We need a teaching robot that children of about ten build themselves, then drive and code. We sell online, so it goes out as a parcel of loose parts, and a missing, broken or baffling part comes back as a return. It should look like a scorpion, and the parts should be good for other builds afterwards. Plan for 20,000 kits a year. No loose part may be longer than 180 mm. Built, it must fit a shelf space 310 mm long, 280 wide and 210 high, and weigh under 1.25 kg ready to run.

It drives on tables and hard floors, does at least 0.6 m/s, turns on the spot, and ends a coded one-metre run within 50 mm. It should notice a wall ahead. Children will lean on the top (take 100 N), pick it up by a claw (10 N) or by the tail (20 N), and hold a wheel while it runs. None of that may break it or burn anything out. It runs on 9 V from something parents can buy anywhere and we can post without dangerous-goods papers. The power source stays out of reach without a tool, and changing it takes five minutes at most.

It has to work with what customers own: toy bricks on an 8 mm pitch with 4.8 mm studs, M4 screws, our add-ons on six-core RJ12 plugs (six sensors and two motors at once), and a USB type B lead. Tablets connect by radio. For making it, we have our own assembly and packing line, and the usual suppliers for castings, moulding, printing, press work, turned and milled parts, wood, wire, rubber, gears, electronics and coatings.

# The design

**What the brief comes down to**

At 1.1 kg the robot weighs 10.8 N. If both driven wheels carried all of it at a friction of 0.8, each 75 mm tyre would slip at 5.4 N × 0.8 × 37.5 mm = 0.16 N m. More torque than that is wasted. The hard cases are the hand on top, the lift by a claw or the tail, and the blocked wheel.

**1. Two driven wheels and a ball**

Two wheels 135 mm apart turn the robot on the spot at opposite speeds. A 12 mm steel ball in an acetal cup carries the rear. Four driven wheels would grip better, but two more motors alone add 120 g. That takes 1.1 kg to 1.22 kg, and the 30 g left can't hold two wheels and two gearboxes.

**2. Claws and tail are screwed fast**

The brief asks for the look, not for gripping. Moving claws would need more motors and gears. The spare motor ports leave that to the child's next build.

**3. Metal plates on an 8 mm grid**

- Holes are 4.2 mm on the bricks' pitch, so one set of M4 screws and nuts joins the whole frame and survives rebuilding.
- Moulded arms of the same section lose on strength. A claw lifted at a prong's tip has a lever of about 104 mm to the outer fender screw. The arm strip is 16.4 × 2.5 mm with two holes across it: 10 N × 104 mm / 8.3 mm³ = 125 MPa. ABS breaks near 40 MPa; 6061-T6 yields near 275.
- Flat strips and claws are 6061-T6, 2.5 mm thick. Bent pieces are 5052-H32, 2 mm thick, which takes the 2 mm inside radius. Only the U bracket over the caster is 3 mm, with a 3 mm radius.
- Two 8 × 8 mm beams of 6063-T6, 160 mm long, carry the deck. They are the longest loose parts.

**4. A gear ratio between 37 and 46**

- A size 520 motor gives 6 mN m and 7,000 rpm at 9 V. With 73% efficiency taken for the gears, slipping the tyre needs 0.16 / (0.006 × 0.73) = 37 to 1.
- 0.6 m/s needs 153 rpm at the wheel, so at most 46 to 1.
- Five stages of 12 and 25 teeth give 39.2 to 1: 178 rpm, 0.70 m/s and 0.17 N m.
- Three stages would need wheels of at least 40 teeth. At module 0.5 these are 20.7 mm across, and the 24 mm case leaves 21 mm inside its walls at the most. That is 0.15 mm a side, too little in a moulded case.
- The clusters run on two fixed pins, so five stages need only three shaft lines beside the motor's own.
- At the 0.2 N m limit the last mesh carries 0.2 / 0.00625 = 32 N over 2 mm of face, roughly 110 MPa at the tooth root. These gears are hardened steel.

**5. The motors lie crosswise, back to back**

Motor and wheel axes are parallel, so plain spur gears do. The caps of the two motor barrels end 0.6 mm apart. The wheel overhangs its outer bush. With the hand over the axle at the cover's side, 37 mm off the middle, one wheel takes up to 83 N, and the inner bush pushes back with 112 N. The shaft's weakest section, the 4 mm shank beside the output gear, sees 112 N × 9.5 mm / 6 mm³ = 177 MPa; stainless 303 yields near 240. A collar inboard of the outer bush takes a pull on the wheel.

**6. A held wheel must not cook its motor**

Stalled, the motor would draw 2 A. Each bridge limits it to 0.85 A, so a blocked motor turns 0.846² × 4.5 ohm = 3.2 W into heat. A resettable fuse on the encoder board beside it opens as it warms.

**7. Counting the metre, seeing the wall**

A 22-pole magnet on the rotor gives 11 pulses a turn, or 432 per wheel turn: one every 0.55 mm. An ultrasonic pair looks ahead. Reflected infrared would be smaller, but its reading changes with the wall's colour.

**8. Six AA cells under the controller**

- AA cells are sold everywhere. A lithium pack is lighter, but brings the transport rules that the brief wants to avoid.
- The box has no door. Four M4 × 42 screws pass through controller and box into nuts clinched in the deck. One set of screws holds the stack and keeps the cells out of reach, and no nut can be lost.
- Spigots bottom in their recesses, so each screw clamps a solid column. At 0.3 N m it pulls about 375 N, which is 14 MPa under the head and up to 27 MPa on the ABS spigot's 13.8 mm² end. ABS creeps at that: the pull left has to be tested, and the spigot widened if it's too low.

**9. Ports round the edge**

Each long side has three sensor jacks and one motor jack. USB is on the left; the switch, supply and drive sockets are at the rear. The cover's port notches are open toward the seam, so its mould needs no slides. Fifteen studs on the cover take bricks.

**Making it at 20,000 a year**

- Plates and strips: pierced and blanked, bent where needed, tumbled and anodised. Holes close to a bend are drilled afterwards.
- Beams: extruded, sawn and cross-drilled; each side beam's front hole is tapped M4.
- Gears: metal injection moulded. A hob has no run-out between a cluster's two gears. Bores are reamed or broached.
- Output shafts: turned from stainless 303, ground, flats milled.
- Gearbox shells: PBT-GF30, moulded. Battery box and rims: ABS. Controller case: smoked PC. Tyres: natural rubber.
- Bought: motors, magnets, bushes, pins, ball, connectors, transducers and fasteners. The 55 M4 screws come in four lengths.

**Assembly and service**

We build gearmotors, battery box, controller and sensor, and press the nuts into the deck. The child then does the rest:

1. Fit the caster to the U bracket, and bracket and gussets to the side beams.
2. Add the deck, then the gearmotors from below. Plug in their leads.
3. Build the tail on the rear plate and screw this to the bracket.
4. Fit the nose guard to the cross beam and the sensor to the guard, then the fenders with their claws. The fenders' rear screws also hold the cross beam.
5. Stretch the tyres over the rims, slide the wheels on and fit one M3 screw each.
6. Load the cells, stack box and controller, run in the four long screws and plug in the leads. This is also the change of cells.

The two drive leads run under the deck and up to the rear sockets. The sensor's flat lead runs along the left side. The motor cap is welded, so a gearmotor is replaced whole.

**Check against the brief**

- Size: met; about 275 × 246 × 189 mm in a space of 310 × 280 × 210.
- Mass: met on an estimate of 1.1 kg against 1.25; to be weighed.
- Longest loose part: met, 160 mm of the 180 allowed.
- Speed: 0.70 m/s with 9 V at the motors. To be tested on cells, which sag: at 2.2 A, fresh cells of 1.5 ohm give 5.7 V. In proportion, 0.6 m/s needs 7.7 V, so 0.86 A at most. If steady driving draws more, the motor's winding must change.
- Turning on the spot: met; each wheel has its own motor and reversing bridge.
- One metre within 50 mm, and seeing a wall: to be tested.
- 100 N on top: to be tested. A hand on the rear studs puts up to 111 N on the caster, the robot's weight included. Its U bracket is the weak spot: at 2 mm, like the other bent pieces, it would see 246 MPa at the middle holes if the legs don't hold it rigidly, against a yield near 190. So it is 3 mm thick: 111 N × 91 mm / 4 over 22.8 mm³ makes 111 MPa in that worse case, for about 10 g more and a wider bend.
- Lift by a claw: 125 MPa in the arm; the fender's foot is to be tested. Its front screw crosses an 8 mm gap with a bare, unclamped shank, held by the side beam's thread and a nut. If it bends, a spacer must fill the gap.
- Lift by the tail: about 95 MPa in the feet, even at the sting's end; the whole tail is to be tested.
- Held wheel: current limited; temperature to be tested.
- 9 V, ordinary cells, tool needed: met; six 1.5 V AA cells behind four screws.
- Change in five minutes: to be tested. The leads must be unplugged too, which is the price of having no door.
- Bricks, M4 and USB plug: met; 4.8 mm studs 8 mm apart, 4.2 mm holes, a type B socket.
- Six sensors and two motors at once: to be tested. The jacks are there, but the supply is a weak spot. The 5 V rail gives 0.8 A, and one ultrasonic sensor with its lamps lit takes 0.5 A. Six would take 3 A, or 15 W, and the cells give 9² / (4 × 1.5) = 13.5 W at the very most. So the controller dims or switches off lamps to hold those of all sensors together to 0.5 A. That leaves 0.8 − 0.5 = 0.3 A for the controller itself, the encoders and the add-ons without their lamps; what each add-on draws then has to be measured. If they need more, the lamps get less. Four motors like ours, starting at once, take 4 × 3.2 = 13 W and the 5 V rail 4 W, which is also too much for the cells. So the controller must start them in pairs, the two wheels together, which isn't in the design yet.
- Radio: to be tested.
- Building by ten-year-olds: to be tested with children, from the packed kit.

design.py (build123d, millimetres) builds the pieces and their assembly, and ends with product, the parts list, where each made piece names the folder of its shop programs. Its other words: bodies: what moves as one, the first standing still; joins: how the copies of a body hold; joints: a tree, each at 0 in the pose drawn; couples: gears, screws, belts and cables; rolls: how it runs on the floor; cables: drawn only; order: each copy with the way it comes from, and how far; show: about six seconds of the product at work; along: threaded on before the wire is fixed; limbs: a latch, tab or flap that bends as part of its piece; yearly: how many are made in a year; spec: the ratings, loads, sizes and flows of such a product; drives: what moves each axis. Part 1 of 3:

FILE: design.py
import functools
from math import acos, cos, degrees, hypot, pi, radians, sin, tan

from build123d import *


# The kit's system
GRID = 8  # toy-brick pitch
EDGE = GRID / 2
HOLE_D = 4.2
SHEET = 2
STRIP = 2.5
STRIP_EDGE = 4.2
BEND_R = 2
CORNER_R = 2
CRANK = 45

# Chassis, measured from the middle of the wheel axis: y to the rear, z up
NOSE_UP = 5.5
BEAM = 8
BEAM_BORE, BEAM_R = 3.3, 0.4
BEAM_X, BEAM_Z, BEAM_FRONT = 40, 16, -40
SIDE_BEAM_L = 160  # rear end
SIDE_BEAM_TAPPED = 1  # the front hole, for the fender's front screw
CROSS_BEAM_L, CROSS_BEAM_Y = 88, -20
BEAM_TOP = BEAM_Z + BEAM / 2
FRAME_X = BEAM_X + BEAM / 2
DECK_COLUMNS, DECK_ROWS, DECK_Y = 11, 15, 44
DECK_WINDOW = (24, 56)
DECK_TOP = BEAM_TOP + SHEET
DECK_SCREW_Y = (44, 76)
CLINCH_D, CLINCH_H, CLINCH_SHANK_D, CLINCH_SHANK_L = 7.9, 2, 5.4, 0.9  # M4 self-clinching nuts under the deck
GUSSET_Y = 36
BRACKET_Y, BRACKET_Z, BRACKET_H, BRACKET_L = 104, 4, 32, 32
BRACKET_T, BRACKET_BEND_R = 3, 3  # thicker than SHEET, for it carries the caster
BRACKET_SCREW_Y = (100, 116)

# Rear plate, measured from the lower front hole of its cheeks
REAR_Y, REAR_Z = 92, 32
REAR_H, REAR_TOP_FRONT, REAR_CHEEK_W, REAR_TOP_L = 38, 28, 24, 32
REAR_SLOTS = (((17, 7), (29.5, 18)), ((30.5, 7), (42, 17)))
REAR_TOP_Z = REAR_Z + REAR_H

# Tail
TAIL_X = 11.5
TAIL_Y = REAR_Y + REAR_TOP_FRONT + EDGE
STRUT_ROWS, STRUT_TIP_ROWS = 7, 3
TIP_REACH = 20

# Nose guard
NOSE_W, NOSE_NECK_W, NOSE_TOP_W = 56, 40, 26
NOSE_FOOT_L, NOSE_SLOPE_L, NOSE_FACE_H = 14.5, 19.5, 15.5
NOSE_ANGLE = 45

# Fenders, measured from the front hole of the foot
FENDER_DROOP = 6  # bent into the wall, so that the foot lies flat on the cross beam
FENDER_L, FENDER_H = 32, 20.5
FENDER_WALL_X = 5.6  # leaves the screw heads clear of the bend radius
FENDER_OUT_X, FENDER_TOP_FRONT, FENDER_TOP_REAR = 38, -9, 37
FLAP_L, FLAP_ANGLE, FLAP_CHAMFER = 34, 48, 6
FENDER_RELIEF = 2
ARM_X = 18

# Claws, measured from the front pair of holes
ARM_ROWS = (3, 4, 3)
CLAW_ROWS = 5
CLAW_W, CLAW_GAP, CLAW_L = 33, 18, 23

# Wheels
TYRE_D, TYRE_W, TYRE_WALL, TYRE_SHOULDER_R = 75, 25, 2.5, 4
TREAD_COUNT, TREAD_DEPTH, TREAD_BAND = 16, 0.8, 6
TYRE_STRETCH = 0.8  # on the beads' radius: they grip the rim with 0.5 N m, five times what the floor can give
RIM_D, RIM_WELL_D, RIM_BORE_D, RIM_LIP = 56, 52, 48, 1.8
SPOKES, SPOKE_W, SPOKE_T, SPOKE_SKIRT, SPOKE_ROOT_R = 6, 8, 2.2, 1.6, 4.5
HUB_FACE_Z, HUB_FACE_R, SPOKE_END_Z, SKIRT_Z = 5.5, 12.5, 8.5, 0.5
SPOKE_PANEL_R, SPOKE_BORDER, SPOKE_PANEL_DEPTH, DIMPLE_R, DIMPLE_D = 16, 1.2, 0.3, 18.5, 2.4
HUB_D, HUB_END_Z, HUB_FLOOR = 11, -15.5, 2.5
WHEEL_X = 67.5

# Gearmotor: x runs from the wheel axis toward the motor, z outward from the robot's middle
MODULE, PRESSURE_ANGLE, BACKLASH = 0.5, 20, 0.05
PINION_TEETH, WHEEL_TEETH, SHIFT, STAGES = 12, 25, 0.3, 5
CENTRES = MODULE * (PINION_TEETH + WHEEL_TEETH) / 2
STAGE_RATIO = WHEEL_TEETH / PINION_TEETH
MOTOR_X = 3 * CENTRES
# Neighbouring wheels stand 0.8 apart, and 0.4 with all their end float taken up
GEAR_Z, GEAR_STEP, GEAR_FACE, END_FLOAT = 29.8, 2.3, 1.5, 0.1
COLLAR_D, COLLAR_H, BORE_CHAMFER = 4.2, 0.2, 0.3  # thrust collar of a cluster gear
PIN_D, PIN_L, PIN_PRESS, PIN_PLAY, PIN_BOSS_D, GEAR_BORE = 2, 14, 0.02, 0.05, 4.4, 2.05  # ISO 8734 pins
PIN_Z = (27.3, 29)  # floors of the pins' blind seats
CASE_FRONT, CASE_REAR, CASE_H, CASE_WALL = -10.5, 40, 24, 1.5
MOTOR_FACE_Z = 26.5
CASE_Z = MOTOR_FACE_Z + CASE_WALL
CASE_SCREWS = [(x, y) for x in (-6.5, 36) for y in (-8, 8)]
CASE_POST_Z = 40.5
MOUNT_HOLES = [(GUSSET_Y - GRID, GRID), (GUSSET_Y - GRID, -GRID), (GUSSET_Y, 0)]  # each side uses two, so one case serves both
INSERT_AF, INSERT_L, INSERT_GROOVE_D, INSERT_GROOVE_W, INSERT_BOSS_D = 5.5, 8, 4.8, 2.5, 9.6  # hexagon inserts, moulded in
BARREL_D, BARREL_END_Z, CAP_D, CAP_T = 37, 1.5, 36.4, 1.2
BARREL_MOUTH, CAP_SPIGOT_H, WELD_SHEAR = 33.7, 2, 0.25  # the cap is moulded larger by WELD_SHEAR, which melts
BLOCK_FRONT, BLOCK_H, BLOCK_Z = 6.5, 20, 15
MOTOR_D, MOTOR_L, MOTOR_SHAFT_D, MOTOR_BOSS_D = 32.8, 20, 2, 6  # size 520 motor
MOTOR_SCREW_Y, MOTOR_TAG_Y, MOTOR_TAG_HOLE = 8, 12, 1.7
ENCODER_D, ENCODER_BORE, ENCODER_T, ENCODER_Z, ENCODER_TAB = 30, 4, 1, 5.6, 24
ENCODER_MOUTH_X = ENCODER_TAB + 0.4
MAGNET_D, MAGNET_T, MAGNET_Z, HALL_GAP = 14, 2, 2, 1.2  # the gap runs from the magnet's rim to the middle of a Hall latch
MAGNET_HUB_D, MAGNET_HUB_L, MAGNET_FLOOR = 3.2, 3.8, 0.5
INNER_BUSH, OUTER_BUSH = (3, 6, 3), (6, 9, 4)  # ISO 2795 sintered bushes: bore, outside, length
INNER_BUSH_Z, SHAFT_FLOAT, BOSS_GAP = 27.5, 0.2, 0.5
SHAFT_COLLAR_D, SHAFT_COLLAR_L = 7.5, 2  # bears on the outer bush when the wheel is pulled
OUTPUT_GEAR_Z = GEAR_Z + (STAGES - 1) * GEAR_STEP
SHOULDER_Z = OUTPUT_GEAR_Z + GEAR_STEP - END_FLOAT
BODY_Z = SHOULDER_Z + SHAFT_COLLAR_L
OUTER_BUSH_Z = BODY_Z + SHAFT_FLOAT
SHAFT_D, SHAFT_FLAT, SHAFT_END_Z, SHAFT_PLAY = 6, 2.4, 66, 0.06  # 6 mm D shaft
SHANK_D, SEAT_D, SEAT_FLAT, SEAT_PRESS = 4, 4.5, 1.8, 0.06  # the hard gear shaves its seat to size
SHAFT_THREAD_L, SHAFT_DRILL_L = 7, 9  # M3
PINION_BORE, PINION_FACE = MOTOR_SHAFT_D - 0.02, 2.5
ROTOR_END_Z = GEAR_Z + GEAR_STEP - 2 * END_FLOAT  # the pinion is pressed on flush: the flat ram stops on the shaft's end
CLUSTER_L, OUTPUT_FACE = 2 * GEAR_STEP - END_FLOAT, GEAR_STEP - END_FLOAT
MOTOR_RPM, MOTOR_RATED, MOTOR_STALL, GEAR_EFFICIENCY = 7000, 0.006, 0.018, 0.73  # at 9 V, N m
RATED_A, STALL_A, SHUNT_OHMS, REFERENCE_V = 0.75, 2, 0.39, 3.3  # the motor, and its bridge's current limit
LIMIT_A = REFERENCE_V / (10 * SHUNT_OHMS)
MOTOR_PEAK = MOTOR_RATED + (MOTOR_STALL - MOTOR_RATED) * (LIMIT_A - RATED_A) / (STALL_A - RATED_A)

# Mouldings
DRAFT, RIB_DRAFT, LEAD_IN, SEAT_RIB_W = 1, 0.6, 0.3, 0.8
SHUT_OFF_DRAFT = 3  # where the mould's halves shut on each other
INSIDE_R, ROOT_R = 0.8, 0.6  # where walls meet, and at the roots of ribs
TAPPING_PILOT, TAPPING_CLEAR, TAPPING_RECESS, TAPPING_BOSS = 1.7, 2.4, 4.6, 4.4  # for 2.2 mm screws
M4_CLEAR = 4.4

# Caster, measured from the ball's centre
CASTER_Y, CASTER_H, BALL_D, BALL_PLAY = 100, 26, 12, 0.2
CASTER_EAR, CASTER_FLANGE, CASTER_MOUTH_Z = 2 * GRID, 2, -3

# Battery box and controller, measured from the middle of their four screws
STACK_SCREWS = (8 * GRID, 12 * GRID)
BOX_W, BOX_L, BOX_WALL, POST_D = 62, 104, 1.6, 8
TRAY_H, LID_H = 12, 12.5
BOX_RIBS, BOX_RIB_T, BOX_RIB_X, BOX_RIB_R = 4, 1.4, 35.5, 4
CELLS, CELL_D, CELL_L, CELL_PITCH, CELL_ROOM = 6, 14.3, 50.3, 15, 14.8  # IEC LR6, which is 14.5 across at most
CONTACT_T, CONTACT_W, CONTACT_H, CONTACT_X = 0.4, 10, 15, 29
CONTACT_R, CONTACT_BOSS_D, CONTACT_BOSS_H, CONTACT_PLAY = 1, 2.8, 0.5, 0.15
TAB_W, TAB_L, TAB_R, TAB_SLOT = 3.4, 2.2, 0.4, 1  # bent over under the tray's ledge, each tab holds some 30 N
LEDGE_X, LEDGE_T, GUIDE_T = 24, 1.3, 1.1
SPRING_D, SPRING_WIRE, SPRING_COILS, SPRING_FREE = 5, 0.5, 5, 10
SPRING_L = 2 * (CONTACT_X - CONTACT_T) - CONTACT_BOSS_H - CELL_L
LEAD_X, LEAD_D = -8.2, 2.4
WIRE_D, WIRE_X, WIRE_Y, WIRE_Z = 1.2, -19, 47, -9.5  # the lead's two cores, clear of the cells' way in and out
RELIEF_D, RELIEF_NECK_D, RELIEF_FLANGE, RELIEF_TAIL = 5.4, 3.8, 1.2, 5
# The spigots bottom in their recesses, so each screw clamps a solid column: 14 MPa under its head at 0.3 N m, the torque for these four
SADDLE_SPAN, SPIGOT_D, SPIGOT_H, SPIGOT_PLAY = 28, 6.4, 1, 0.2
CASE_W, CASE_L, CASE_R, BASE_H, BASE_WALL, FLANGE_T = 74, 107, 3.5, 5.5, 1.5, 3
COVER_WALL, COVER_H = 1.8, 35
# Plan of the dome, one half: x, y, corner radius
DOME_PLAN = [(19, -51, 14), (36.8, -39, 0), (36.8, 40, 3), (26, 43, 1.5), (26, 53.2, 3)]
DOME_NOSE_R = 3.5
# Shoulders: y, height at the side wall, height at the foot of the ridge
SHOULDER_ROWS = [(-54, 17.5, 18), (-36, 20, 21), (-18, 20.5, 24.8), (0, 20.5, 28.4), (18, 20.5, 30.4), (36, 20.5, 31), (54, 20.5, 31)]
# Ridge: y, half width of its top, height of its crown, camber
RIDGE_ROWS = [(-54, 10, 19, 1), (-42, 12.5, 23, 1.2), (-30, 14.5, 26.2, 1.2), (-18, 16, 29, 1.2), (-6, 17.2, 31.5, 1), (6, 18.2, 33.4, 0.8),
              (18, 19, 34.6, 0.5), (30, 19.5, 35, 0.2), (42, 19.5, 35, 0.2), (54, 19.5, 35, 0.2)]
RIDGE_NOSE_Y, RIDGE_FLANK = -48, 48
STUD_D, STUD_H, STUD_Y, STUD_COLUMNS, STUD_ROWS = 4.8, 1.8, 42, 5, 3  # toy-brick studs
TONGUE_ROOT_Y, TONGUE_TIP_Y, TONGUE_ROOT_W, TONGUE_TIP_W, TONGUE_SLIT = 22, -17, 19, 16, 1
BUTTON_Y, BUTTON_H, BUTTON_GAP, BUTTON_STROKE = -9, 5, 0.5, 0.25
PILLARS = [(s * x, y) for x, y in ((25, -38.5), (15.5, 38.5)) for s in (1, -1)]
BOARD_T, BOARD_Z, BOSS_FLOOR = 1.6, 4.1, 1.9
BOARD_TOP = BOARD_Z + BOARD_T
BOARD_PLAN = [(17.5, -48.5, 2), (34.5, -37, 1), (34.5, 37.8, 1), (23.8, 41, 1), (23.8, 51, 1)]
JACK_W, JACK_H, JACK_L, PORT_X, PORT_GAP = 13.2, 12, 15, 36.8, 0.3
PORT_SIDE_GAP = 0.15  # at the head of a notch, whose sides lean out toward the seam
JACK_PEG_D, JACK_PEG_BACK, JACK_PEG_SPAN = 2.4, 6.2, 9
JACK_MOUTH, JACK_MOUTH_Z, JACK_DEPTH, JACK_CATCH = (9.9, 6.8), 5, 11, 1.5  # RJ12 6P6C
JACK_WAYS, JACK_PITCH, JACK_SLOT = 6, 1.02, 0.5
SENSOR_PORT_Y, MOTOR_PORT_Y = (-28, -14.5, -1), 15.5
USB_W, USB_H, USB_L, USB_Y = 12, 10.9, 16, 31  # USB type B
USB_LUG_D, USB_LUG_BACK, USB_LUG_SPAN = 2.3, 10.3, 12
PAIR_W, PAIR_H, PAIR_L, PAIR_KNOB_D, PAIR_KNOB_Z, PAIR_X = 7, 7, 4, 3.5, 4, 34.3
REAR_PORT_Y = 53
SOCKET_W, SOCKET_H, SOCKET_L, SOCKET_GRIP, SOCKET_X = 13.9, 4.8, 7.6, 0.03, (16.7, 1.6)  # JST PH, six ways
INLET_W, INLET_H, INLET_L, BARREL_PLUG_D = 5.2, 6, 11, 3.5  # 3.5 x 1.35 barrel jack
SWITCH_W, SWITCH_H, SWITCH_L, SWITCH_PITCH, SWITCH_HOLE = 12.7, 6.6, 6.4, 4.7, 1.6  # miniature slide switch, single pole
SWITCH_X, SWITCH_Y = -17.3, 50.8

# Ultrasonic sensor, measured from the middle hole of its tab
SENSOR_W, SENSOR_H, SENSOR_TAB_W, SENSOR_R = 56, 28, 31, 3.5
EYE_X, EYE_Y, EYE_D, EYE_L, EYE_WALL = 16, 14.5, 16.4, 11, 1.2
SENSOR_JACK_Y = 17

# Fasteners
M4, HEAD_D, HEAD_H, NUT_AF, NUT_H = 4, 7.4, 1.5, 7, 3.2

ON_FLOOR = (Align.CENTER, Align.CENTER, Align.MIN)
HANGING = (Align.CENTER, Align.CENTER, Align.MAX)


# ---------------------------------------------------------------- sketches and features

def outline(points, radius=0):
    """A polygon with round corners; a point may name its own radius as a third number."""
    area = sum(a[0] * b[1] - a[1] * b[0] for a, b in zip(points, [*points[1:], points[0]]))
    with BuildSketch() as shape:
        Polygon(*[p[:2] for p in points[::1 if area > 0 else -1]], align=None)
        for p in points:
            if r := p[2] if len(p) > 2 else radius:
                fillet(shape.vertices().sort_by_distance((*p[:2], 0))[0], r)
    return shape.sketch


def both_sides(half):
    return [*half, *[(-p[0], *p[1:]) for p in reversed(half) if p[0]]]


def row(count, pitch=GRID):
    return [(i - (count - 1) / 2) * pitch for i in range(count)]


def polar(r, angle, centre=(0, 0)):
    return centre[0] + r * cos(radians(angle)), centre[1] + r * sin(radians(angle))


def level(z):
    return Plane.XY.offset(z)


def flange(plane, points, holes=(), t=SHEET, hole_d=HOLE_D):
    """A flat, perforated leg of a sheet piece."""
    with BuildSketch() as leg:
        add(outline(points, CORNER_R))
        if holes:
            with Locations(*holes):
                Circle(hole_d / 2, mode=Mode.SUBTRACT)
    extrude(plane * leg.sketch, t, dir=plane.z_dir)


def bend(plane, origin, heading, x0, x1, angle, t=SHEET, r=BEND_R):
    """Bends the sheet that lies on plane, from origin on toward heading; gives the plane of the next leg."""
    start = plane.location * Pos(*origin) * Rot(0, 0, heading - 90)
    pivot = t + r if angle > 0 else -r
    section = start * Face(Wire.make_polygon([(x0, 0, 0), (x1, 0, 0), (x1, 0, t), (x0, 0, t)]))
    revolve(section, Axis((0, 0, pivot), (angle, 0, 0)).located(start), abs(angle))
    return Plane(start * Pos(0, 0, pivot) * Rot(angle, 0, 0) * Pos(0, 0, -pivot))


def posts(points, d, z0, z1, angle=0.0, mode=Mode.ADD):
    """Round bosses or holes, d across at z0 and narrowing toward z1."""
    height = abs(z1 - z0)
    with Locations(*[Pos(x, y, z0) * Rot(0 if z1 > z0 else 180, 0, 0) for x, y in points]):
        if angle:
            Cone(d / 2, d / 2 - height * tan(radians(angle)), height, align=ON_FLOOR, mode=mode)
        else:
            Cylinder(d / 2, height, align=ON_FLOOR, mode=mode)


def holes(points, d, z0, z1, angle=0.0):
    posts(points, d, z0, z1, angle, Mode.SUBTRACT)


def lead_in(points, d, z, way):
    """Chamfers the mouths of holes that run from z in that direction."""
    holes(points, d + 2 * LEAD_IN, z, z + way * (LEAD_IN + 0.2), 45)


def turned(points, mode=Mode.ADD):
    """Revolves a section of (radius, z) points about z."""
    revolve(Plane.XZ * outline(points), Axis.Z, mode=mode)


def block(x0, x1, y0, y1, z0, z1, mode=Mode.ADD):
    with Locations(((x0 + x1) / 2, (y0 + y1) / 2, (z0 + z1) / 2)):
        Box(abs(x1 - x0), abs(y1 - y0), abs(z1 - z0), mode=mode)


def panel(x0, x1, y0, y1, radius=0):
    (x0, x1), (y0, y1) = sorted((x0, x1)), sorted((y0, y1))
    return outline([(x0, y0), (x1, y0), (x1, y1), (x0, y1)], radius)


def tapered(sketch, z0, z1, angle=DRAFT):
    """A sketch drawn out from z0, narrowing toward z1."""
    pull = Plane((0, 0, z0), z_dir=(0, 0, z1 - z0))
    with BuildPart() as prism:
        extrude(level(z0) * sketch, abs(z1 - z0), dir=pull.z_dir)
        draft(prism.faces() - prism.faces().filter_by(Plane.XY), pull, angle)
    return prism.part


def hollow(sketch, z0, z1, radius, angle=DRAFT):
    """The room inside a shell that is open at z0, rounded where its walls meet the floor."""
    drafted(sketch, z0, z1, angle)
    fillet(edges().filter_by_position(Axis.Z, z1 - 0.01, z1 + 0.01), radius)


def drafted(sketch, z0, z1, angle=DRAFT, mode=Mode.ADD):
    add(tapered(sketch, z0, z1, angle), mode=mode)


def round_inside(radius, where):
    """Fillets the sharp inside corners of the piece in hand whose middle is at such a place."""
    piece, normals = solid(), {}
    for face in piece.faces():
        for edge in face.edges().filter_by(lambda e: where(e @ 0.5)):
            normals.setdefault(edge, []).append(face.normal_at(edge @ 0.5))
    fillet([edge for edge, n in normals.items() if n[0].get_angle(n[-1]) > 40 and piece.is_inside(edge @ 0.5 + (n[0] - n[-1]) * 0.02)], radius)


def ribbed_seat(section, mouth, floor, ribs):
    """Cuts a drafted pocket with straight ribs, which hold a part of that section."""
    depth = abs(floor - mouth)
    with BuildSketch() as wide:
        add(section)
        offset(amount=depth * tan(radians(RIB_DRAFT)) + 0.1, kind=Kind.INTERSECTION)
    with BuildPart() as pocket:
        drafted(wide.sketch, mouth, floor, RIB_DRAFT)
        with Locations(*[Pos(0, 0, (mouth + floor) / 2) * Rot(0, 0, angle) for angle in ribs]):
            Box(RIM_D, SEAT_RIB_W, depth, align=(Align.MIN, Align.CENTER, Align.CENTER), mode=Mode.SUBTRACT)
        extrude(level(mouth) * section, depth, dir=(0, 0, floor - mouth))
    add(pocket.part, mode=Mode.SUBTRACT)


def disc(d):
    with BuildSketch() as section:
        Circle(d / 2)
    return section.sketch


def d_section(d, flat):
    with BuildSketch() as section:
        Circle(d / 2)
        with Locations((0, flat + d / 2)):
            Rectangle(d, d, mode=Mode.SUBTRACT)
    return section.sketch


def cranked(legs, turns, edge):
    """Outline and holes of a two-row strip. It starts along +y with its outer row on x = 0 and turns left round single corner holes."""
    at, heading, found, outer, inner = (0, -GRID), 90, [], [(edge, -edge)], [(-GRID - edge, -edge)]
    for k, pairs in enumerate(legs):
        for _ in range(pairs):
            at = polar(GRID, heading, at)
            found += [at, polar(GRID, heading + 90, at)]
        if k < turns:
            at = polar(GRID, heading, at)
            found.append(at)
            mitre = cos(radians(CRANK / 2))
            outer.append(polar(edge / mitre, heading + CRANK / 2 - 90, at))
            inner.append(polar((GRID + edge) / mitre, heading + CRANK / 2 + 90, at))
            heading += CRANK
    end = polar(edge, heading, at)
    return [*outer, polar(edge, heading - 90, end), polar(GRID + edge, heading + 90, end), *reversed(inner)], found


# ---------------------------------------------------------------- frame

def beam_holes(length):
    """Where a beam is drilled from above, and where from the side."""
    places = [EDGE + k * GRID for k in range(round(length / GRID))]
    return places[0::2], places[1::2]


def beam(length, tapped=0):
    """The first upright holes may be tapped M4."""
    upright, across = beam_holes(length)
    with BuildPart() as bar:
        with BuildSketch(Plane.YZ):
            RectangleRounded(BEAM, BEAM, BEAM_R)
            Circle(BEAM_BORE / 2, mode=Mode.SUBTRACT)
        extrude(amount=length)
        for k, x in enumerate(upright):
            holes([(x, 0)], M4 if k < tapped else HOLE_D, -BEAM / 2, BEAM / 2)
        with Locations(*[(x, 0, 0) for x in across]):
            Cylinder(HOLE_D / 2, BEAM, rotation=(90, 0, 0), mode=Mode.SUBTRACT)
    return bar.part


def make_side_beam():
    return beam(SIDE_BEAM_L, SIDE_BEAM_TAPPED)


def make_cross_beam():
    return beam(CROSS_BEAM_L)


def make_deck():
    w, l = DECK_WINDOW
    with BuildPart() as deck:
        with BuildSketch():
            RectangleRounded(DECK_COLUMNS * GRID, DECK_ROWS * GRID, CORNER_R)
            RectangleRounded(w, l, CORNER_R, mode=Mode.SUBTRACT)
            with Locations(*[(x, y) for x in row(DECK_COLUMNS) for y in row(DECK_ROWS) if abs(x) > w / 2 or abs(y) > l / 2]):
                Circle(HOLE_D / 2, mode=Mode.SUBTRACT)
            with Locations(*STACK_HOLES):
                Circle(CLINCH_SHANK_D / 2, mode=Mode.SUBTRACT)
        extrude(amount=SHEET)
    return deck.part


def make_motor_gusset():
    """Triangular plate of 3 x 5 holes, measured from its corner hole."""
    long, short = 4 * GRID + EDGE, 2 * GRID + EDGE
    with BuildPart() as gusset:
        flange(Plane.XY, [(EDGE, EDGE), (-long, EDGE), (-long, -EDGE + 1), (-GRID - 2, -short), (EDGE, -short)],
               [(-i * GRID, -j * GRID) for j, count in enumerate((5, 3, 2)) for i in range(count)])
    return gusset.part


def make_u_bracket():
    flat, half, rise = FRAME_X - BRACKET_BEND_R, BRACKET_L / 2, BRACKET_T + BRACKET_BEND_R
    top, lowest = BRACKET_H - rise, BEAM_Z - BRACKET_Z - rise
    with BuildPart() as bracket:
        flange(Plane.XY, [(x, y, 0) for x, y in both_sides([(flat, -half), (flat, half)])], [(x, y) for x in row(9) for y in row(4)], t=BRACKET_T)
        for side in (1, -1):
            leg = bend(Plane.XY, (side * flat, 0), 90 - 90 * side, -half, half, 90, BRACKET_T, BRACKET_BEND_R)
            flange(leg, both_sides([(half, 0, 0), (half, top)]), [(x, lowest + k * GRID) for x in row(4) for k in range(3)], t=BRACKET_T)
    return bracket.part


def make_rear_plate():
    """A bridge on two slotted cheeks; its origin is the middle of the top's front edge."""
    flat, drop = FRAME_X - SHEET - BEND_R, REAR_H - SHEET - BEND_R
    rear = REAR_TOP_FRONT + REAR_CHEEK_W
    cheek = [(rear, drop, 0), (rear, 20.5), (26, -EDGE), (-EDGE, -EDGE), (-EDGE, 28), (3.5, 28), (10.5, 18), (19.5, 18), (REAR_TOP_FRONT, 26), (REAR_TOP_FRONT, drop, 0)]
    cheek_holes = [(i * GRID, j * GRID) for i, j in ((0, 0), (1, 0), (2, 0), (3, 0), (0, 1), (1, 1), (0, 2), (0, 3), (4, 3), (5, 3), (6, 3))]
    top = Plane((0, 0, -SHEET))
    with BuildPart() as plate:
        flange(top, both_sides([(flat, 0, 0), (flat, REAR_CHEEK_W, 0), (flat - SHEET, REAR_CHEEK_W + SHEET, 1), (flat - SHEET, REAR_TOP_L)]),
               [(x, EDGE + k * GRID) for x in row(9) for k in range(4)])
        for side in (1, -1):
            leg = bend(top, (side * flat, 0), 90 - 90 * side, 0, -side * REAR_CHEEK_W, -90)
            place = lambda p: (side * (REAR_TOP_FRONT - p[0]), drop - p[1], *p[2:])
            flange(leg, [place(p) for p in cheek], [place(p) for p in cheek_holes])
            with BuildSketch(leg):
                for a, b in REAR_SLOTS:
                    SlotCenterPoint((Vector(place(a)) + Vector(place(b))) / 2, place(b), HOLE_D)
            extrude(amount=SHEET, mode=Mode.SUBTRACT)
    return plate.part


def make_nose_guard():
    """Measured from the middle of the foot's rear row of holes, on its underside."""
    with BuildPart() as guard:
        front = EDGE - NOSE_FOOT_L
        flange(Plane.XY, both_sides([(NOSE_W / 2, front, 0), (NOSE_W / 2, EDGE)]), [(x, 0) for x in row(7)] + [(x, -GRID) for x in row(5)])
        slope = bend(Plane.XY, (0, front), -90, -NOSE_W / 2, NOSE_W / 2, NOSE_ANGLE)
        flange(slope, both_sides([(NOSE_W / 2, 0, 0), (NOSE_NECK_W / 2, NOSE_SLOPE_L, 0)]))
        face = bend(slope, (0, NOSE_SLOPE_L), 90, -NOSE_NECK_W / 2, NOSE_NECK_W / 2, 90 - NOSE_ANGLE)
        shoulder = NOSE_FACE_H - (NOSE_NECK_W - NOSE_TOP_W) / 2
        flange(face, both_sides([(NOSE_NECK_W / 2, 0, 0), (NOSE_NECK_W / 2, shoulder), (NOSE_TOP_W / 2, NOSE_FACE_H)]), [(x, NOSE_FACE_H - EDGE) for x in row(3)])
    return guard.part


def make_left_fender():
    foot, rise, rear = FENDER_WALL_X - BEND_R, SHEET + BEND_R, FENDER_L - EDGE
    inner, top = FENDER_WALL_X + rise, Plane(Rot(FENDER_DROOP, 0, 0) * Pos(0, 0, FENDER_H - SHEET))

    def on_wall(along, up):
        """From distances along and square to the drooping top, to the wall's own plane."""
        y, z = polar(up, 90 + FENDER_DROOP, polar(along, FENDER_DROOP))
        return -y, z - rise

    with BuildPart() as fender:
        flange(Plane.XY, [(-EDGE, -EDGE), (foot, -EDGE, 0), (foot, rear, 0), (-EDGE, rear)], [(0, k * GRID) for k in range(4)])
        upright = bend(Plane.XY, (foot, 0), 0, -rear, EDGE, 90)
        flange(upright, [(-rear, 0, 0), (EDGE, 0, 0), *[(*on_wall(y, FENDER_H - rise), 0) for y in (-EDGE, rear)]],
               [on_wall(k * GRID, FENDER_H / 2 + z) for k in range(4) for z in row(2)])
        bend(upright, on_wall(0, FENDER_H - rise), 90 - FENDER_DROOP, -rear, EDGE, -90)
        flange(top, [(inner, -EDGE, 0), (inner, FENDER_TOP_FRONT, 0), (FENDER_OUT_X, FENDER_TOP_FRONT, 0), (FENDER_OUT_X, FENDER_TOP_REAR - FLAP_CHAMFER),
                     (FENDER_OUT_X - FLAP_CHAMFER, FENDER_TOP_REAR), (inner, FENDER_TOP_REAR), (inner, rear, 0)],
               [(ARM_X, k * GRID) for k in range(4)] + [(ARM_X + GRID, k * GRID) for k in range(1, 5)] + [(ARM_X + 2 * GRID, 0), (ARM_X - 5.5, 2.5 * GRID)])
        flap = bend(top, (0, FENDER_TOP_FRONT), -90, -FENDER_OUT_X, -inner, -FLAP_ANGLE)
        flange(flap, [(-inner, 0, 0), (-inner + FENDER_RELIEF, 2 * FENDER_RELIEF), (-inner + FENDER_RELIEF, FLAP_L, 3), (FLAP_CHAMFER - FENDER_OUT_X, FLAP_L),
                      (-FENDER_OUT_X, FLAP_L - FLAP_CHAMFER), (-FENDER_OUT_X, 0, 0)])
    return fender.part


def make_right_fender():
    with BuildPart() as fender:
        add(make_left_fender())
        mirror(about=Plane.YZ, mode=Mode.REPLACE)
    return fender.part


def make_arm_strip():
    with BuildPart() as strip:
        flange(Plane.XY, *cranked(ARM_ROWS, 2, STRIP_EDGE), t=STRIP)
    return strip.part


def make_claw():
    heel, neck = -(CLAW_ROWS - 1) * GRID - STRIP_EDGE, EDGE + STRIP_EDGE
    with BuildPart() as claw:
        flange(Plane.XY, both_sides([(neck, heel), (neck, -5), (CLAW_W / 2, 1.5), (CLAW_W / 2, CLAW_L - 4), (CLAW_GAP / 2, CLAW_L, 1.5), (CLAW_GAP / 2, 8), (0, 4.5)]),
               [(x, -k * GRID) for x in row(2) for k in range(CLAW_ROWS)], t=STRIP)
    return claw.part


def make_tail_strut():
    with BuildPart() as strut:
        flange(Plane.XY, *cranked((STRUT_ROWS, STRUT_TIP_ROWS), 1, STRIP_EDGE), t=STRIP)
    return strut.part


def make_left_tail_foot():
    """Triangular L bracket of 3 x 3 x 3 holes; x is the robot's, and y = 0 is its front row."""
    start, reach, rise = TAIL_X + BEND_R, 2 * GRID + EDGE, SHEET + BEND_R
    corner = [(i, j) for i in range(3) for j in range(3 - i)]
    with BuildPart() as foot:
        flange(Plane.XY, [(start, -EDGE, 0), (2 * GRID + reach, -EDGE), (2 * GRID + reach, 2), (2 * GRID + 2, reach), (start, reach, 0)],
               [((2 + i) * GRID, j * GRID) for i, j in corner])
        leg = bend(Plane.XY, (start, 0), 180, -EDGE, reach, 90)
        low = GRID - rise
        flange(leg, [(-EDGE, 0, 0), (reach, 0, 0), (reach, low + 2), (2, low + reach), (-EDGE, low + reach)], [(j * GRID, low + i * GRID) for i, j in corner])
    return foot.part


def make_right_tail_foot():
    with BuildPart() as foot:
        add(make_left_tail_foot())
        mirror(about=Plane.YZ, mode=Mode.REPLACE)
    return foot.part


def make_tail_tip():
    """A U whose cranked legs lie on the struts; measured from the sting's hole on the web's front face."""
    flat, rise = TAIL_X - SHEET - BEND_R, SHEET + BEND_R
    points, pairs = cranked((STRUT_TIP_ROWS, 1), 1, EDGE)
    corner = pairs[2 * STRUT_TIP_ROWS]

    def on_leg(p):
        """From the strip's coordinates to height above the sting and distance behind the bend."""
        offset = Vector(p) - Vector(corner)
        return GRID + offset.dot(Vector(polar(1, CRANK))), TIP_REACH - rise - offset.dot(Vector(polar(1, 90 + CRANK)))

    shape = [on_leg(p) for p in points]
    shape[2:4] = [(GRID + EDGE, 0, 0), (-EDGE, 0, 0)]
    with BuildPart() as tip:
        flange(Plane.XY, both_sides([(flat, -EDGE, 0), (flat, GRID + EDGE, 0)]), [(0, 0), (0, GRID)])
        for side in (1, -1):
            leg = bend(Plane.XY, (side * flat, 0), 90 - 90 * side, side * EDGE, -side * (GRID + EDGE), 90)
            flange(leg, [(-side * p[0], *p[1:]) for p in shape], [(-side * u, v) for u, v in map(on_leg, pairs)])
    return tip.part


# ---------------------------------------------------------------- wheels and caster

HUB_HOLES = [polar(GRID, k * 360 / SPOKES) for k in range(SPOKES)]


def rim_window(inset, outer_r):
    """The opening between two spokes."""
    apex, half = (SPOKE_W / 2 + inset) / sin(pi / SPOKES), 180 / SPOKES
    with BuildSketch() as window:
        add(outline([(apex, 0, SPOKE_ROOT_R - inset), polar(RIM_D, -half, (apex, 0)), polar(RIM_D, half, (apex, 0))]))
        Circle(outer_r, mode=Mode.INTERSECT)
    return Rot(0, 0, half) * window.sketch


def rim_windows(skirt=0.0):
    """The six tapered openings, or with a skirt the walls round them."""
    outer = (RIM_BORE_D / 2 + 1,) * 2 if skirt else (RIM_BORE_D / 2 - 0.3, RIM_BORE_D / 2 - 1.6)
    with BuildPart() as window:
        loft([level(SPOKE_END_Z + 0.5) * rim_window(-skirt, outer[0]), level(SKIRT_Z) * rim_window(SPOKE_SKIRT - skirt, outer[1])], ruled=True)
    return [Rot(0, 0, k * 360 / SPOKES) * window.part for k in range(SPOKES)]


def rim_dish(drop=0.0):
    return [(0, HUB_FACE_Z - drop), (HUB_FACE_R, HUB_FACE_Z - drop), (RIM_BORE_D / 2 + 1.2, SPOKE_END_Z - drop)]


def make_rim():
    half, bore, well = TYRE_W / 2, RIM_BORE_D / 2, RIM_WELL_D / 2
    floor, panel_w = SHAFT_END_Z - WHEEL_X, SPOKE_W - 2 * SPOKE_BORDER
    sunk = lambda depth: [*rim_dish(depth), (bore + 1.2, half), (0, half)]
    with BuildPart() as panels:
        with BuildSketch():
            with PolarLocations((SPOKE_PANEL_R + bore - 1.7) / 2, SPOKES):
                RectangleRounded(bore - 1.7 - SPOKE_PANEL_R, panel_w, 0.6)
        extrude(amount=half)
        turned(sunk(SPOKE_PANEL_DEPTH), Mode.INTERSECT)
    with BuildPart() as dimples:
        posts([polar(DIMPLE_R, k * 360 / SPOKES) for k in range(0, SPOKES, 2)], DIMPLE_D, 0, half)
        turned(sunk(2 * SPOKE_PANEL_DEPTH), Mode.INTERSECT)
    with BuildPart() as rim:
        add(rim_windows(SPOKE_SKIRT))
        turned(sunk(0), Mode.SUBTRACT)
        turned([*rim_dish(), *reversed(rim_dish(SPOKE_T))])
        turned([(bore + 0.3, -half), (RIM_D / 2, -half, 0.5), (RIM_D / 2, RIM_LIP - 0.2 - half), (well, RIM_LIP - half), (well, half - RIM_LIP),
                (RIM_D / 2, half - RIM_LIP + 0.2), (RIM_D / 2, half, 0.5), (bore + 0.2, half), (bore, HUB_FACE_Z + 1.5)])
        posts([(0, 0)], HUB_D, HUB_FACE_Z - 1, HUB_END_Z, DRAFT)
        posts(HUB_HOLES, HOLE_D + 2.8, HUB_FACE_Z - 1, floor, DRAFT)
        add(rim_windows(), mode=Mode.SUBTRACT)
        holes(HUB_HOLES, HOLE_D + 0.1, floor, half, RIB_DRAFT)
        with PolarLocations(bore - 1.7, SPOKES):
            Box(2.2, panel_w, TYRE_W, mode=Mode.SUBTRACT)
        add(panels.part, mode=Mode.SUBTRACT)
        add(dimples.part, mode=Mode.SUBTRACT)
        # D socket whose five straight ribs slide onto the shaft by hand, and the seat of the M3 screw that clamps its floor
        ribbed_seat(d_section(SHAFT_D, SHAFT_FLAT + SHAFT_PLAY / 2), HUB_END_Z, floor, (65, 115, 200, 270, 340))
        turned([(0, HUB_END_Z), (SHAFT_D / 2 + 0.5, HUB_END_Z), (SHAFT_FLAT - 0.1, HUB_END_Z + 1.2), (0, HUB_END_Z + 1.2)], Mode.SUBTRACT)
        holes([(0, 0)], 3.4, half, floor)
        holes([(0, 0)], 6.7, HUB_FACE_Z, floor + HUB_FLOOR, DRAFT)
    return rim.part


def make_tyre():
    half, r, bead, lip = TYRE_W / 2, TYRE_D / 2, RIM_WELL_D / 2 - TYRE_STRETCH, RIM_D / 2 + 0.2
    side = [(r - 0.6, half, TYRE_SHOULDER_R), (lip, half, 0.5), (lip, half - RIM_LIP), (bead, half - RIM_LIP), (bead, half - RIM_LIP - TYRE_WALL),
            (lip, half - RIM_LIP - TYRE_WALL), (lip + 3, half - TYRE_WALL, 2), (r - 0.4 - TYRE_WALL, half - TYRE_WALL, 1.5)]
    section = [(r, TREAD_BAND / 2), *side, (r - TYRE_WALL - 0.3, 0), *[(p[0], -p[1], *p[2:]) for p in reversed(side)], (r, -TREAD_BAND / 2)]
    with BuildPart() as pocket:
        extrude(Plane.YZ.offset(r - 5) * outline([(-2.6, TREAD_BAND / 2 + 0.5), (2.6, TREAD_BAND / 2 + 0.5), (4.2, half + 1), (-4.2, half + 1)], 0.5), 6)
        turned([(0, 0), (r - TREAD_DEPTH + 0.2, 0), (r - TREAD_DEPTH - 0.4, half - 3.5), (r - TREAD_DEPTH - 4, half + 0.1), (0, half + 0.1)], Mode.SUBTRACT)
    with BuildPart() as tyre:
        turned(section)
        step = 360 / TREAD_COUNT
        add([Rot(0, 0, (k + 0.25) * step) * pocket.part for k in range(TREAD_COUNT)], mode=Mode.SUBTRACT)
        add([Rot(0, 0, (k + 0.75) * step) * Rot(180, 0, 0) * pocket.part for k in range(TREAD_COUNT)], mode=Mode.SUBTRACT)
    return tyre.part


def caster_flange():
    return outline(both_sides([(0, -12.5, 10), (CASTER_EAR + 11, 0, 4.6), (0, 12.5, 10)]))


def make_caster_cup():
    top, seat = CASTER_H - CASTER_FLANGE, BALL_D / 2 + BALL_PLAY
    with BuildPart() as cup:
        extrude(level(top - CASTER_FLANGE) * caster_flange(), CASTER_FLANGE)
        turned([(0, CASTER_MOUTH_Z), (seat + 0.2, CASTER_MOUTH_Z), (seat + 1.9, 0), (seat + 2.7, top), (0, top)])
        turned([(0, 0), (seat, 0), (seat + 0.8, top - 0.5), (seat + 1.3, top), (0, top)], Mode.SUBTRACT)
        Sphere(seat, mode=Mode.SUBTRACT)
        holes([(x, 0) for x in row(2, 2 * CASTER_EAR)], M4_CLEAR, top, top - CASTER_FLANGE)
    return cup.part


def make_caster_plug():
    top, seat = CASTER_H - CASTER_FLANGE, BALL_D / 2 + BALL_PLAY
    with BuildPart() as plug:
        extrude(level(top) * caster_flange(), CASTER_FLANGE)
        turned([(0, 3.5), (seat - 0.3, 3.5), (seat + 0.7, top), (0, top)])
        Sphere(BALL_D / 2 + 0.03, mode=Mode.SUBTRACT)
        turned([(0, seat + 2), (seat - 2, seat + 2, 1), (seat - 1.1, CASTER_H), (0, CASTER_H)], Mode.SUBTRACT)
        holes([(x, 0) for x in row(2, 2 * CASTER_EAR)], M4_CLEAR, CASTER_H, top)
    return plug.part


def make_ball():
    with BuildPart() as ball:
        Sphere(BALL_D / 2)
    return ball.part


# ---------------------------------------------------------------- gearmotor

PINS = [(2 * CENTRES, 0), (CENTRES, 0)]


def gear_outline(count, shift):
    """Involute teeth, with a gap on +x for the wheel and a tooth there for the pinion."""
    alpha, pitch_r = radians(PRESSURE_ANGLE), MODULE * count / 2
    base_r, tip_r, root_r = pitch_r * cos(alpha), pitch_r + MODULE * (1 + shift), pitch_r - MODULE * (1.25 - shift)
    involute = lambda a: tan(a) - a
    half = (pi / 2 + 2 * shift * tan(alpha) - BACKLASH / MODULE) / count + involute(alpha)
    flank = [(r, (half - involute(acos(base_r / r))) * 180 / pi) for r in (base_r + (tip_r - base_r) * f for f in (0.01, 0.2, 0.55, 1))]
    with BuildSketch() as gear:
        with BuildLine():
            for k in range(count):
                middle = (k + count % 2 / 2) * 360 / count
                for way in (-1, 1):
                    Spline(*[polar(r, middle + way * a) for r, a in flank])
                Line(polar(tip_r, middle - flank[-1][1]), polar(tip_r, middle + flank[-1][1]))
                ThreePointArc(polar(flank[0][0], middle + flank[0][1]), polar(root_r, middle + 180 / count), polar(flank[0][0], middle + 360 / count - flank[0][1]))
        make_face()
    return gear.sketch


def gear_bore(bore, length, lead):
    holes([(0, 0)], bore, 0, length)
    if lead:
        holes([(0, 0)], bore + 2 * lead, 0, lead, 45)


def make_pinion(bore=PINION_BORE, lead=BORE_CHAMFER):
    with BuildPart() as pinion:
        extrude(gear_outline(PINION_TEETH, SHIFT), PINION_FACE, dir=(0, 0, 1))
        gear_bore(bore, PINION_FACE, lead)
    return pinion.part


def make_cluster_gear(bore=GEAR_BORE, lead=BORE_CHAMFER):
    with BuildPart() as cluster:
        extrude(gear_outline(WHEEL_TEETH, -SHIFT), GEAR_FACE, dir=(0, 0, 1))
        extrude(level(GEAR_FACE) * gear_outline(PINION_TEETH, SHIFT), CLUSTER_L - COLLAR_H - GEAR_FACE, dir=(0, 0, 1))
        posts([(0, 0)], COLLAR_D, CLUSTER_L - COLLAR_H, CLUSTER_L)
        gear_bore(bore, CLUSTER_L, lead)
    return cluster.part


def make_output_gear(stock=0.0):
    with BuildPart() as gear:
        extrude(gear_outline(WHEEL_TEETH, -SHIFT), OUTPUT_FACE, dir=(0, 0, 1))
        extrude(d_section(SEAT_D - 2 * stock, SEAT_FLAT - stock), GEAR_STEP, dir=(0, 0, 1), mode=Mode.SUBTRACT)
    return gear.part


JOURNAL_Z = INNER_BUSH_Z + 2 * SHAFT_FLOAT
SHANK_Z = INNER_BUSH_Z + INNER_BUSH[2] + SHAFT_FLOAT
SEAT_Z = OUTPUT_GEAR_Z - 0.5
FLAT_Z = WHEEL_X + HUB_END_Z - 1
SHAFT_CHAMFER = 0.3


def make_output_shaft():
    journal, seat, body, c = (INNER_BUSH[0] - SHAFT_PLAY) / 2, (SEAT_D + SEAT_PRESS) / 2, (SHAFT_D - SHAFT_PLAY) / 2, SHAFT_CHAMFER
    with BuildPart() as shaft:
        turned([(0, JOURNAL_Z), (journal - c, JOURNAL_Z), (journal, JOURNAL_Z + c), (journal, SHANK_Z), (SHANK_D / 2, SHANK_Z), (SHANK_D / 2, SEAT_Z),
                (seat, SEAT_Z + c), (seat, SHOULDER_Z), (SHAFT_COLLAR_D / 2, SHOULDER_Z), (SHAFT_COLLAR_D / 2, BODY_Z), (body, BODY_Z),
                (body, SHAFT_END_Z - c), (body - c, SHAFT_END_Z), (1.5, SHAFT_END_Z),
                (1.5, SHAFT_END_Z - SHAFT_THREAD_L), (1.25, SHAFT_END_Z - SHAFT_THREAD_L), (1.25, SHAFT_END_Z - SHAFT_DRILL_L), (0, SHAFT_END_Z - SHAFT_DRILL_L - 0.75)])
        block(-body, body, SEAT_FLAT, body, SHANK_Z, SHOULDER_Z, Mode.SUBTRACT)
        block(-body, body, SHAFT_FLAT, SHAFT_D, FLAT_Z, SHAFT_END_Z, Mode.SUBTRACT)
    return shaft.part


def case_plan(inset=0.0):
    return panel(CASE_FRONT + inset, CASE_REAR - inset, inset - CASE_H / 2, CASE_H / 2 - inset, 0.8)


# Each insert turns a flat toward the nearest wall
INSERTS = [Pos(x, y, FRAME_X) * Rot(0, 0, 0 if y else 30) for x, y in MOUNT_HOLES]


def make_gear_case():
    roof, bush_z, boss_z = FRAME_X - CASE_WALL, OUTER_BUSH_Z, SHOULDER_Z + BOSS_GAP
    pad_z = (OUTPUT_GEAR_Z, SHOULDER_Z + END_FLOAT)
    with BuildPart() as fittings:
        posts(CASE_SCREWS, TAPPING_RECESS + 2, roof + 0.5, CASE_POST_Z, DRAFT)
        posts(MOUNT_HOLES, INSERT_BOSS_D, roof + 0.5, FRAME_X - INSERT_L - CASE_WALL, DRAFT)
        for pin, z in zip(PINS, pad_z):
            posts([pin], PIN_BOSS_D + 0.2, roof + 0.5, z, DRAFT)
        posts(PINS[1:], PIN_BOSS_D + 3, roof + 0.5, boss_z)
        posts([(0, 0)], OUTER_BUSH[1] + 3.4, roof + 0.5, boss_z)
    with BuildPart() as room:
        hollow(case_plan(CASE_WALL), CASE_Z, roof, 0.5, RIB_DRAFT)
        add(fittings.part, mode=Mode.SUBTRACT)
    with BuildPart() as case:
        drafted(case_plan(), CASE_Z, FRAME_X, RIB_DRAFT)
        add(room.part, mode=Mode.SUBTRACT)
        posts([(0, 0)], OUTER_BUSH[1] + 3.6, FRAME_X, bush_z + OUTER_BUSH[2] + 1.2, DRAFT)
        ribbed_seat(disc(OUTER_BUSH[1] - 0.08), boss_z, bush_z + OUTER_BUSH[2], range(0, 360, 45))
        lead_in([(0, 0)], OUTER_BUSH[1], boss_z, 1)
        holes([(0, 0)], SHAFT_D + 0.6, bush_z, WHEEL_X)
        for pin, z, floor in zip(PINS, pad_z, PIN_Z):
            holes([pin], PIN_D + PIN_PLAY, z, floor + PIN_L + 0.2)
            lead_in([pin], PIN_D + PIN_PLAY, z, 1)
        add([place * insert_body() for place in INSERTS], mode=Mode.SUBTRACT)
        holes(CASE_SCREWS, TAPPING_CLEAR, FRAME_X, CASE_POST_Z)
        holes(CASE_SCREWS, TAPPING_RECESS, FRAME_X, CASE_POST_Z + CASE_WALL)
    return case.part

def make_motor_housing():
    motor, bush_top = [(MOTOR_X, 0)], INNER_BUSH_Z + INNER_BUSH[2]
    with BuildPart() as housing:
        extrude(level(MOTOR_FACE_Z) * case_plan(), CASE_WALL)
        posts(motor, BARREL_D, CASE_Z, BARREL_END_Z, RIB_DRAFT)
        drafted(panel(BLOCK_FRONT, MOTOR_X - 8, -BLOCK_H / 2, BLOCK_H / 2, 0.8), MOTOR_FACE_Z, BLOCK_Z)
        holes(motor, BARREL_MOUTH, BARREL_END_Z, MOTOR_FACE_Z, RIB_DRAFT)
        round_inside(INSIDE_R, lambda p: abs(p.Z - MOTOR_FACE_Z) < 0.01 and hypot(p.X - MOTOR_X, p.Y) < BARREL_MOUTH / 2)  # the barrel's floor, inside the can's R1 corner
        # Window for the encoder's socket
        drafted(panel(MOTOR_X + 10, MOTOR_X + BARREL_D, -SOCKET_W / 2 - 0.6, SOCKET_W / 2 + 0.6), BARREL_END_Z, ENCODER_Z + SOCKET_H + 0.4, mode=Mode.SUBTRACT)
        # Gear side
        posts(CASE_SCREWS, TAPPING_BOSS + 0.2, CASE_Z, CASE_POST_Z, RIB_DRAFT)
        posts([(0, 0)], INNER_BUSH[1] + 3, CASE_Z, bush_top)
        for k, (pin, floor) in enumerate(zip(PINS, PIN_Z)):
            top = GEAR_Z + k * GEAR_STEP - END_FLOAT
            posts([pin], PIN_BOSS_D, CASE_Z, top)
            holes([pin], PIN_D - PIN_PRESS, top, floor)
            lead_in([pin], PIN_D - PIN_PRESS, top, -1)
        holes([(0, 0)], INNER_BUSH[1] - 0.04, bush_top, INNER_BUSH_Z)
        lead_in([(0, 0)], INNER_BUSH[1], bush_top, -1)
        holes(CASE_SCREWS, TAPPING_PILOT + 0.15, CASE_POST_Z, CASE_Z, RIB_DRAFT)
        for way in (1, -1):
            drafted(outline([(8, way * 3), (10, way * 3), (12.2, way * 8.5), (8, way * 8.5)], 0.6), CASE_Z, BLOCK_Z + CASE_WALL, RIB_DRAFT, Mode.SUBTRACT)
        holes(motor, MOTOR_BOSS_D + 0.1, CASE_Z, MOTOR_FACE_Z)
        holes([(MOTOR_X, y) for y in row(2, 2 * MOTOR_SCREW_Y)], 2.2, CASE_Z, MOTOR_FACE_Z)
    return housing.part


def make_motor_cap(shear=0.0):
    """As welded; with a shear, as moulded."""
    r, z, top = CAP_D / 2, BARREL_END_Z, BARREL_END_Z + CAP_SPIGOT_H
    bore = BARREL_MOUTH / 2 - CAP_SPIGOT_H * tan(radians(RIB_DRAFT))
    spigot = bore + shear / 2
    with BuildPart() as cap:
        turned([(0, z - CAP_T), (r, z - CAP_T, 0.6), (r, z), (spigot, z), (spigot, top - 0.6), (spigot - 0.4, top), (bore - 1.1, top), (bore - 1.2, z), (0, z)])
    return cap.part


def make_motor_can():
    back = MOTOR_FACE_Z - MOTOR_L
    with BuildPart() as can:
        turned([(1.02, back), (MOTOR_D / 2, back, 0.5), (MOTOR_D / 2, MOTOR_FACE_Z, 1), (MOTOR_BOSS_D / 2, MOTOR_FACE_Z), (MOTOR_BOSS_D / 2, CASE_Z - 0.1),
                (1.02, CASE_Z - 0.1), (1.02, MOTOR_FACE_Z - 3.5), (12, MOTOR_FACE_Z - 3.5), (12, back + 2.5), (1.02, back + 2.5)])
        tags = [(0, y) for y in row(2, 2 * MOTOR_TAG_Y)]
        posts(tags, 2.6, back, ENCODER_Z)
        posts(tags, 1.5, ENCODER_Z, ENCODER_Z - ENCODER_T - 0.5)
        holes([(0, y) for y in row(2, 2 * MOTOR_SCREW_Y)], 2, MOTOR_FACE_Z, MOTOR_FACE_Z - 3)
    return can.part


def make_motor_rotor():
    r, back, front = MOTOR_SHAFT_D / 2, MOTOR_FACE_Z - MOTOR_L + 2.55, MOTOR_FACE_Z - 3.55
    rear_end, c = MAGNET_Z + MAGNET_FLOOR, 0.2
    with BuildPart() as rotor:  # shaft, commutator and armature
        turned([(0, rear_end), (r - c, rear_end), (r, rear_end + c), (r, back), (2.5, back), (2.5, back + 3.5), (11.6, back + 3.5, 1.5), (11.6, front - 1, 1.5),
                (2.5, front - 1), (2.5, front), (r, front), (r, ROTOR_END_Z - c), (r - c, ROTOR_END_Z), (0, ROTOR_END_Z)])
    return rotor.part


def make_encoder_board():
    with BuildPart() as board:
        with BuildSketch() as plan:
            Circle(ENCODER_D / 2)
            with Locations((ENCODER_TAB / 2, 0)):
                Rectangle(ENCODER_TAB, SOCKET_W + 0.1)
            fillet(plan.vertices().filter_by(lambda v: abs(v.Y) > 1), 1)
            Circle(ENCODER_BORE / 2, mode=Mode.SUBTRACT)
            with Locations(*[(0, y) for y in row(2, 2 * MOTOR_TAG_Y)]):
                Circle(MOTOR_TAG_HOLE / 2, mode=Mode.SUBTRACT)
        extrude(amount=ENCODER_T)
    return board.part


def ring(bore, outside, length):
    with BuildPart() as part:
        Cylinder(outside / 2, length, align=ON_FLOOR)
        Hole(bore / 2)
    return part.part


def make_encoder_magnet():
    with BuildPart() as magnet:  # its blind hub stops on the shaft's end
        posts([(0, 0)], MAGNET_D, 0, MAGNET_T)
        posts([(0, 0)], MAGNET_HUB_D, 0, MAGNET_HUB_L)
        holes([(0, 0)], PINION_BORE, MAGNET_HUB_L, MAGNET_FLOOR)
        lead_in([(0, 0)], PINION_BORE, MAGNET_HUB_L, -1)
    return magnet.part


def make_inner_bush():
    return ring(*INNER_BUSH)


def make_outer_bush():
    return ring(*OUTER_BUSH)


def make_gear_pin():
    with BuildPart() as pin:
        Cylinder(PIN_D / 2, PIN_L, align=ON_FLOOR)
        chamfer(pin.edges().filter_by(GeomType.CIRCLE), 0.2)
    return pin.part


def insert_body():
    """The plastic round the hexagon takes the torque, and that in the groove the pull."""
    with BuildPart() as body:
        with BuildSketch():
            RegularPolygon(INSERT_AF / 2, 6, major_radius=False)
        extrude(amount=-INSERT_L)
        turned([(r, z - INSERT_L / 2) for r, z in ((INSERT_GROOVE_D / 2, -INSERT_GROOVE_W / 2), (INSERT_AF, -INSERT_GROOVE_W / 2),
                                                  (INSERT_AF, INSERT_GROOVE_W / 2), (INSERT_GROOVE_D / 2, INSERT_GROOVE_W / 2))], Mode.SUBTRACT)
    return body.part


def make_insert():
    with BuildPart() as insert:
        add(insert_body())
        Hole(M4 / 2)
    return insert.part


# ---------------------------------------------------------------- battery box

STACK_HOLES = [(x, y) for x in row(2, STACK_SCREWS[0]) for y in row(2, STACK_SCREWS[1])]
CELL_Y = row(CELLS, CELL_PITCH)


def box_plan(inset=0.0):
    return panel(inset - BOX_W / 2, BOX_W / 2 - inset, inset - BOX_L / 2, BOX_L / 2 - inset)


def box_half(height, lead_x, ledge_x, ledge_z):
    """One shell of the battery box: the seam lies at z = 0, and the shell below it."""
    floor, bay = BOX_WALL - height, CELLS * CELL_PITCH / 2
    with BuildPart() as rib:
        drafted(panel(-BOX_RIB_X, BOX_RIB_X, -BOX_RIB_T / 2, BOX_RIB_T / 2), 0, 1 - height, RIB_DRAFT)
        fillet(rib.edges().group_by(Axis.Z)[0].filter_by(lambda e: e.length < BOX_RIB_T), BOX_RIB_R)
    with BuildPart() as saddle:
        drafted(panel(-0.6, 0.6, -bay - 0.5, bay + 0.5), floor, -4, RIB_DRAFT)
        with Locations(*[(0, y, 0) for y in CELL_Y]):
            Cylinder(CELL_ROOM / 2, BOX_W, rotation=(0, 90, 0), mode=Mode.SUBTRACT)
    ledges = [tapered(panel(s * ledge_x, s * (BOX_W / 2 - 0.8), -bay - 1.5, bay + 1.5), floor, ledge_z) for s in (1, -1)]
    with BuildPart() as room:
        hollow(box_plan(BOX_WALL), 0, floor, 0.8)
        posts(STACK_HOLES, POST_D + 0.2, floor, 0, DRAFT, Mode.SUBTRACT)
    with BuildPart() as shell:
        drafted(box_plan(), 0, -height)
        posts(STACK_HOLES, POST_D, 0, -height, RIB_DRAFT)
        add([tapered(panel(-BOX_RIB_X + 0.5, BOX_RIB_X - 0.5, -STACK_SCREWS[1] / 2, STACK_SCREWS[1] / 2), 0, -BOX_RIB_T), *[Pos(0, y) * rib.part for y in row(BOX_RIBS, 2 * GRID)]])
        round_inside(ROOT_R, lambda p: abs(p.Y) < bay and 2 - height < p.Z < 0.1 - BOX_RIB_T)  # ribs, flange and posts to the wall
        add(room.part, mode=Mode.SUBTRACT)
        add([*ledges, *[Pos(x, 0) * saddle.part for x in row(2, SADDLE_SPAN)]])
        round_inside(INSIDE_R, lambda p: p.Z < floor + 0.1 and abs(abs(p.X) - ledge_x) < 0.1)  # ledges to the floor
        round_inside(ROOT_R, lambda p: p.Z < floor + 0.1 and abs(abs(p.X) - SADDLE_SPAN / 2) < 1)  # saddles to the floor
        with Locations((lead_x, BOX_L / 2, 0)):
            Cylinder(RELIEF_NECK_D / 2, 3 * BOX_WALL, rotation=(90, 0, 0), mode=Mode.SUBTRACT)
    return shell.part


# Side, middle and width of each contact plate: five bridges, and an end plate at each pole
BRIDGES = [(1 if k % 2 == 0 else -1, (CELL_Y[k] + CELL_Y[k + 1]) / 2, CELL_PITCH + CONTACT_W) for k in range(CELLS - 1)]
POLES = [(-1, CELL_Y[0], CONTACT_W), (-1, CELL_Y[-1], CONTACT_W)]


def tab_slots(depth=LEDGE_T):
    """Where the contacts' tabs pass through the tray's ledges, one under each cell's end."""
    with BuildPart() as slots:
        with Locations(*[(x, y, -CONTACT_H / 2) for x in row(2, 2 * CONTACT_X - TAB_SLOT) for y in CELL_Y]):
            Box(TAB_SLOT, TAB_W + 0.4, depth, align=HANGING)
    return slots.part
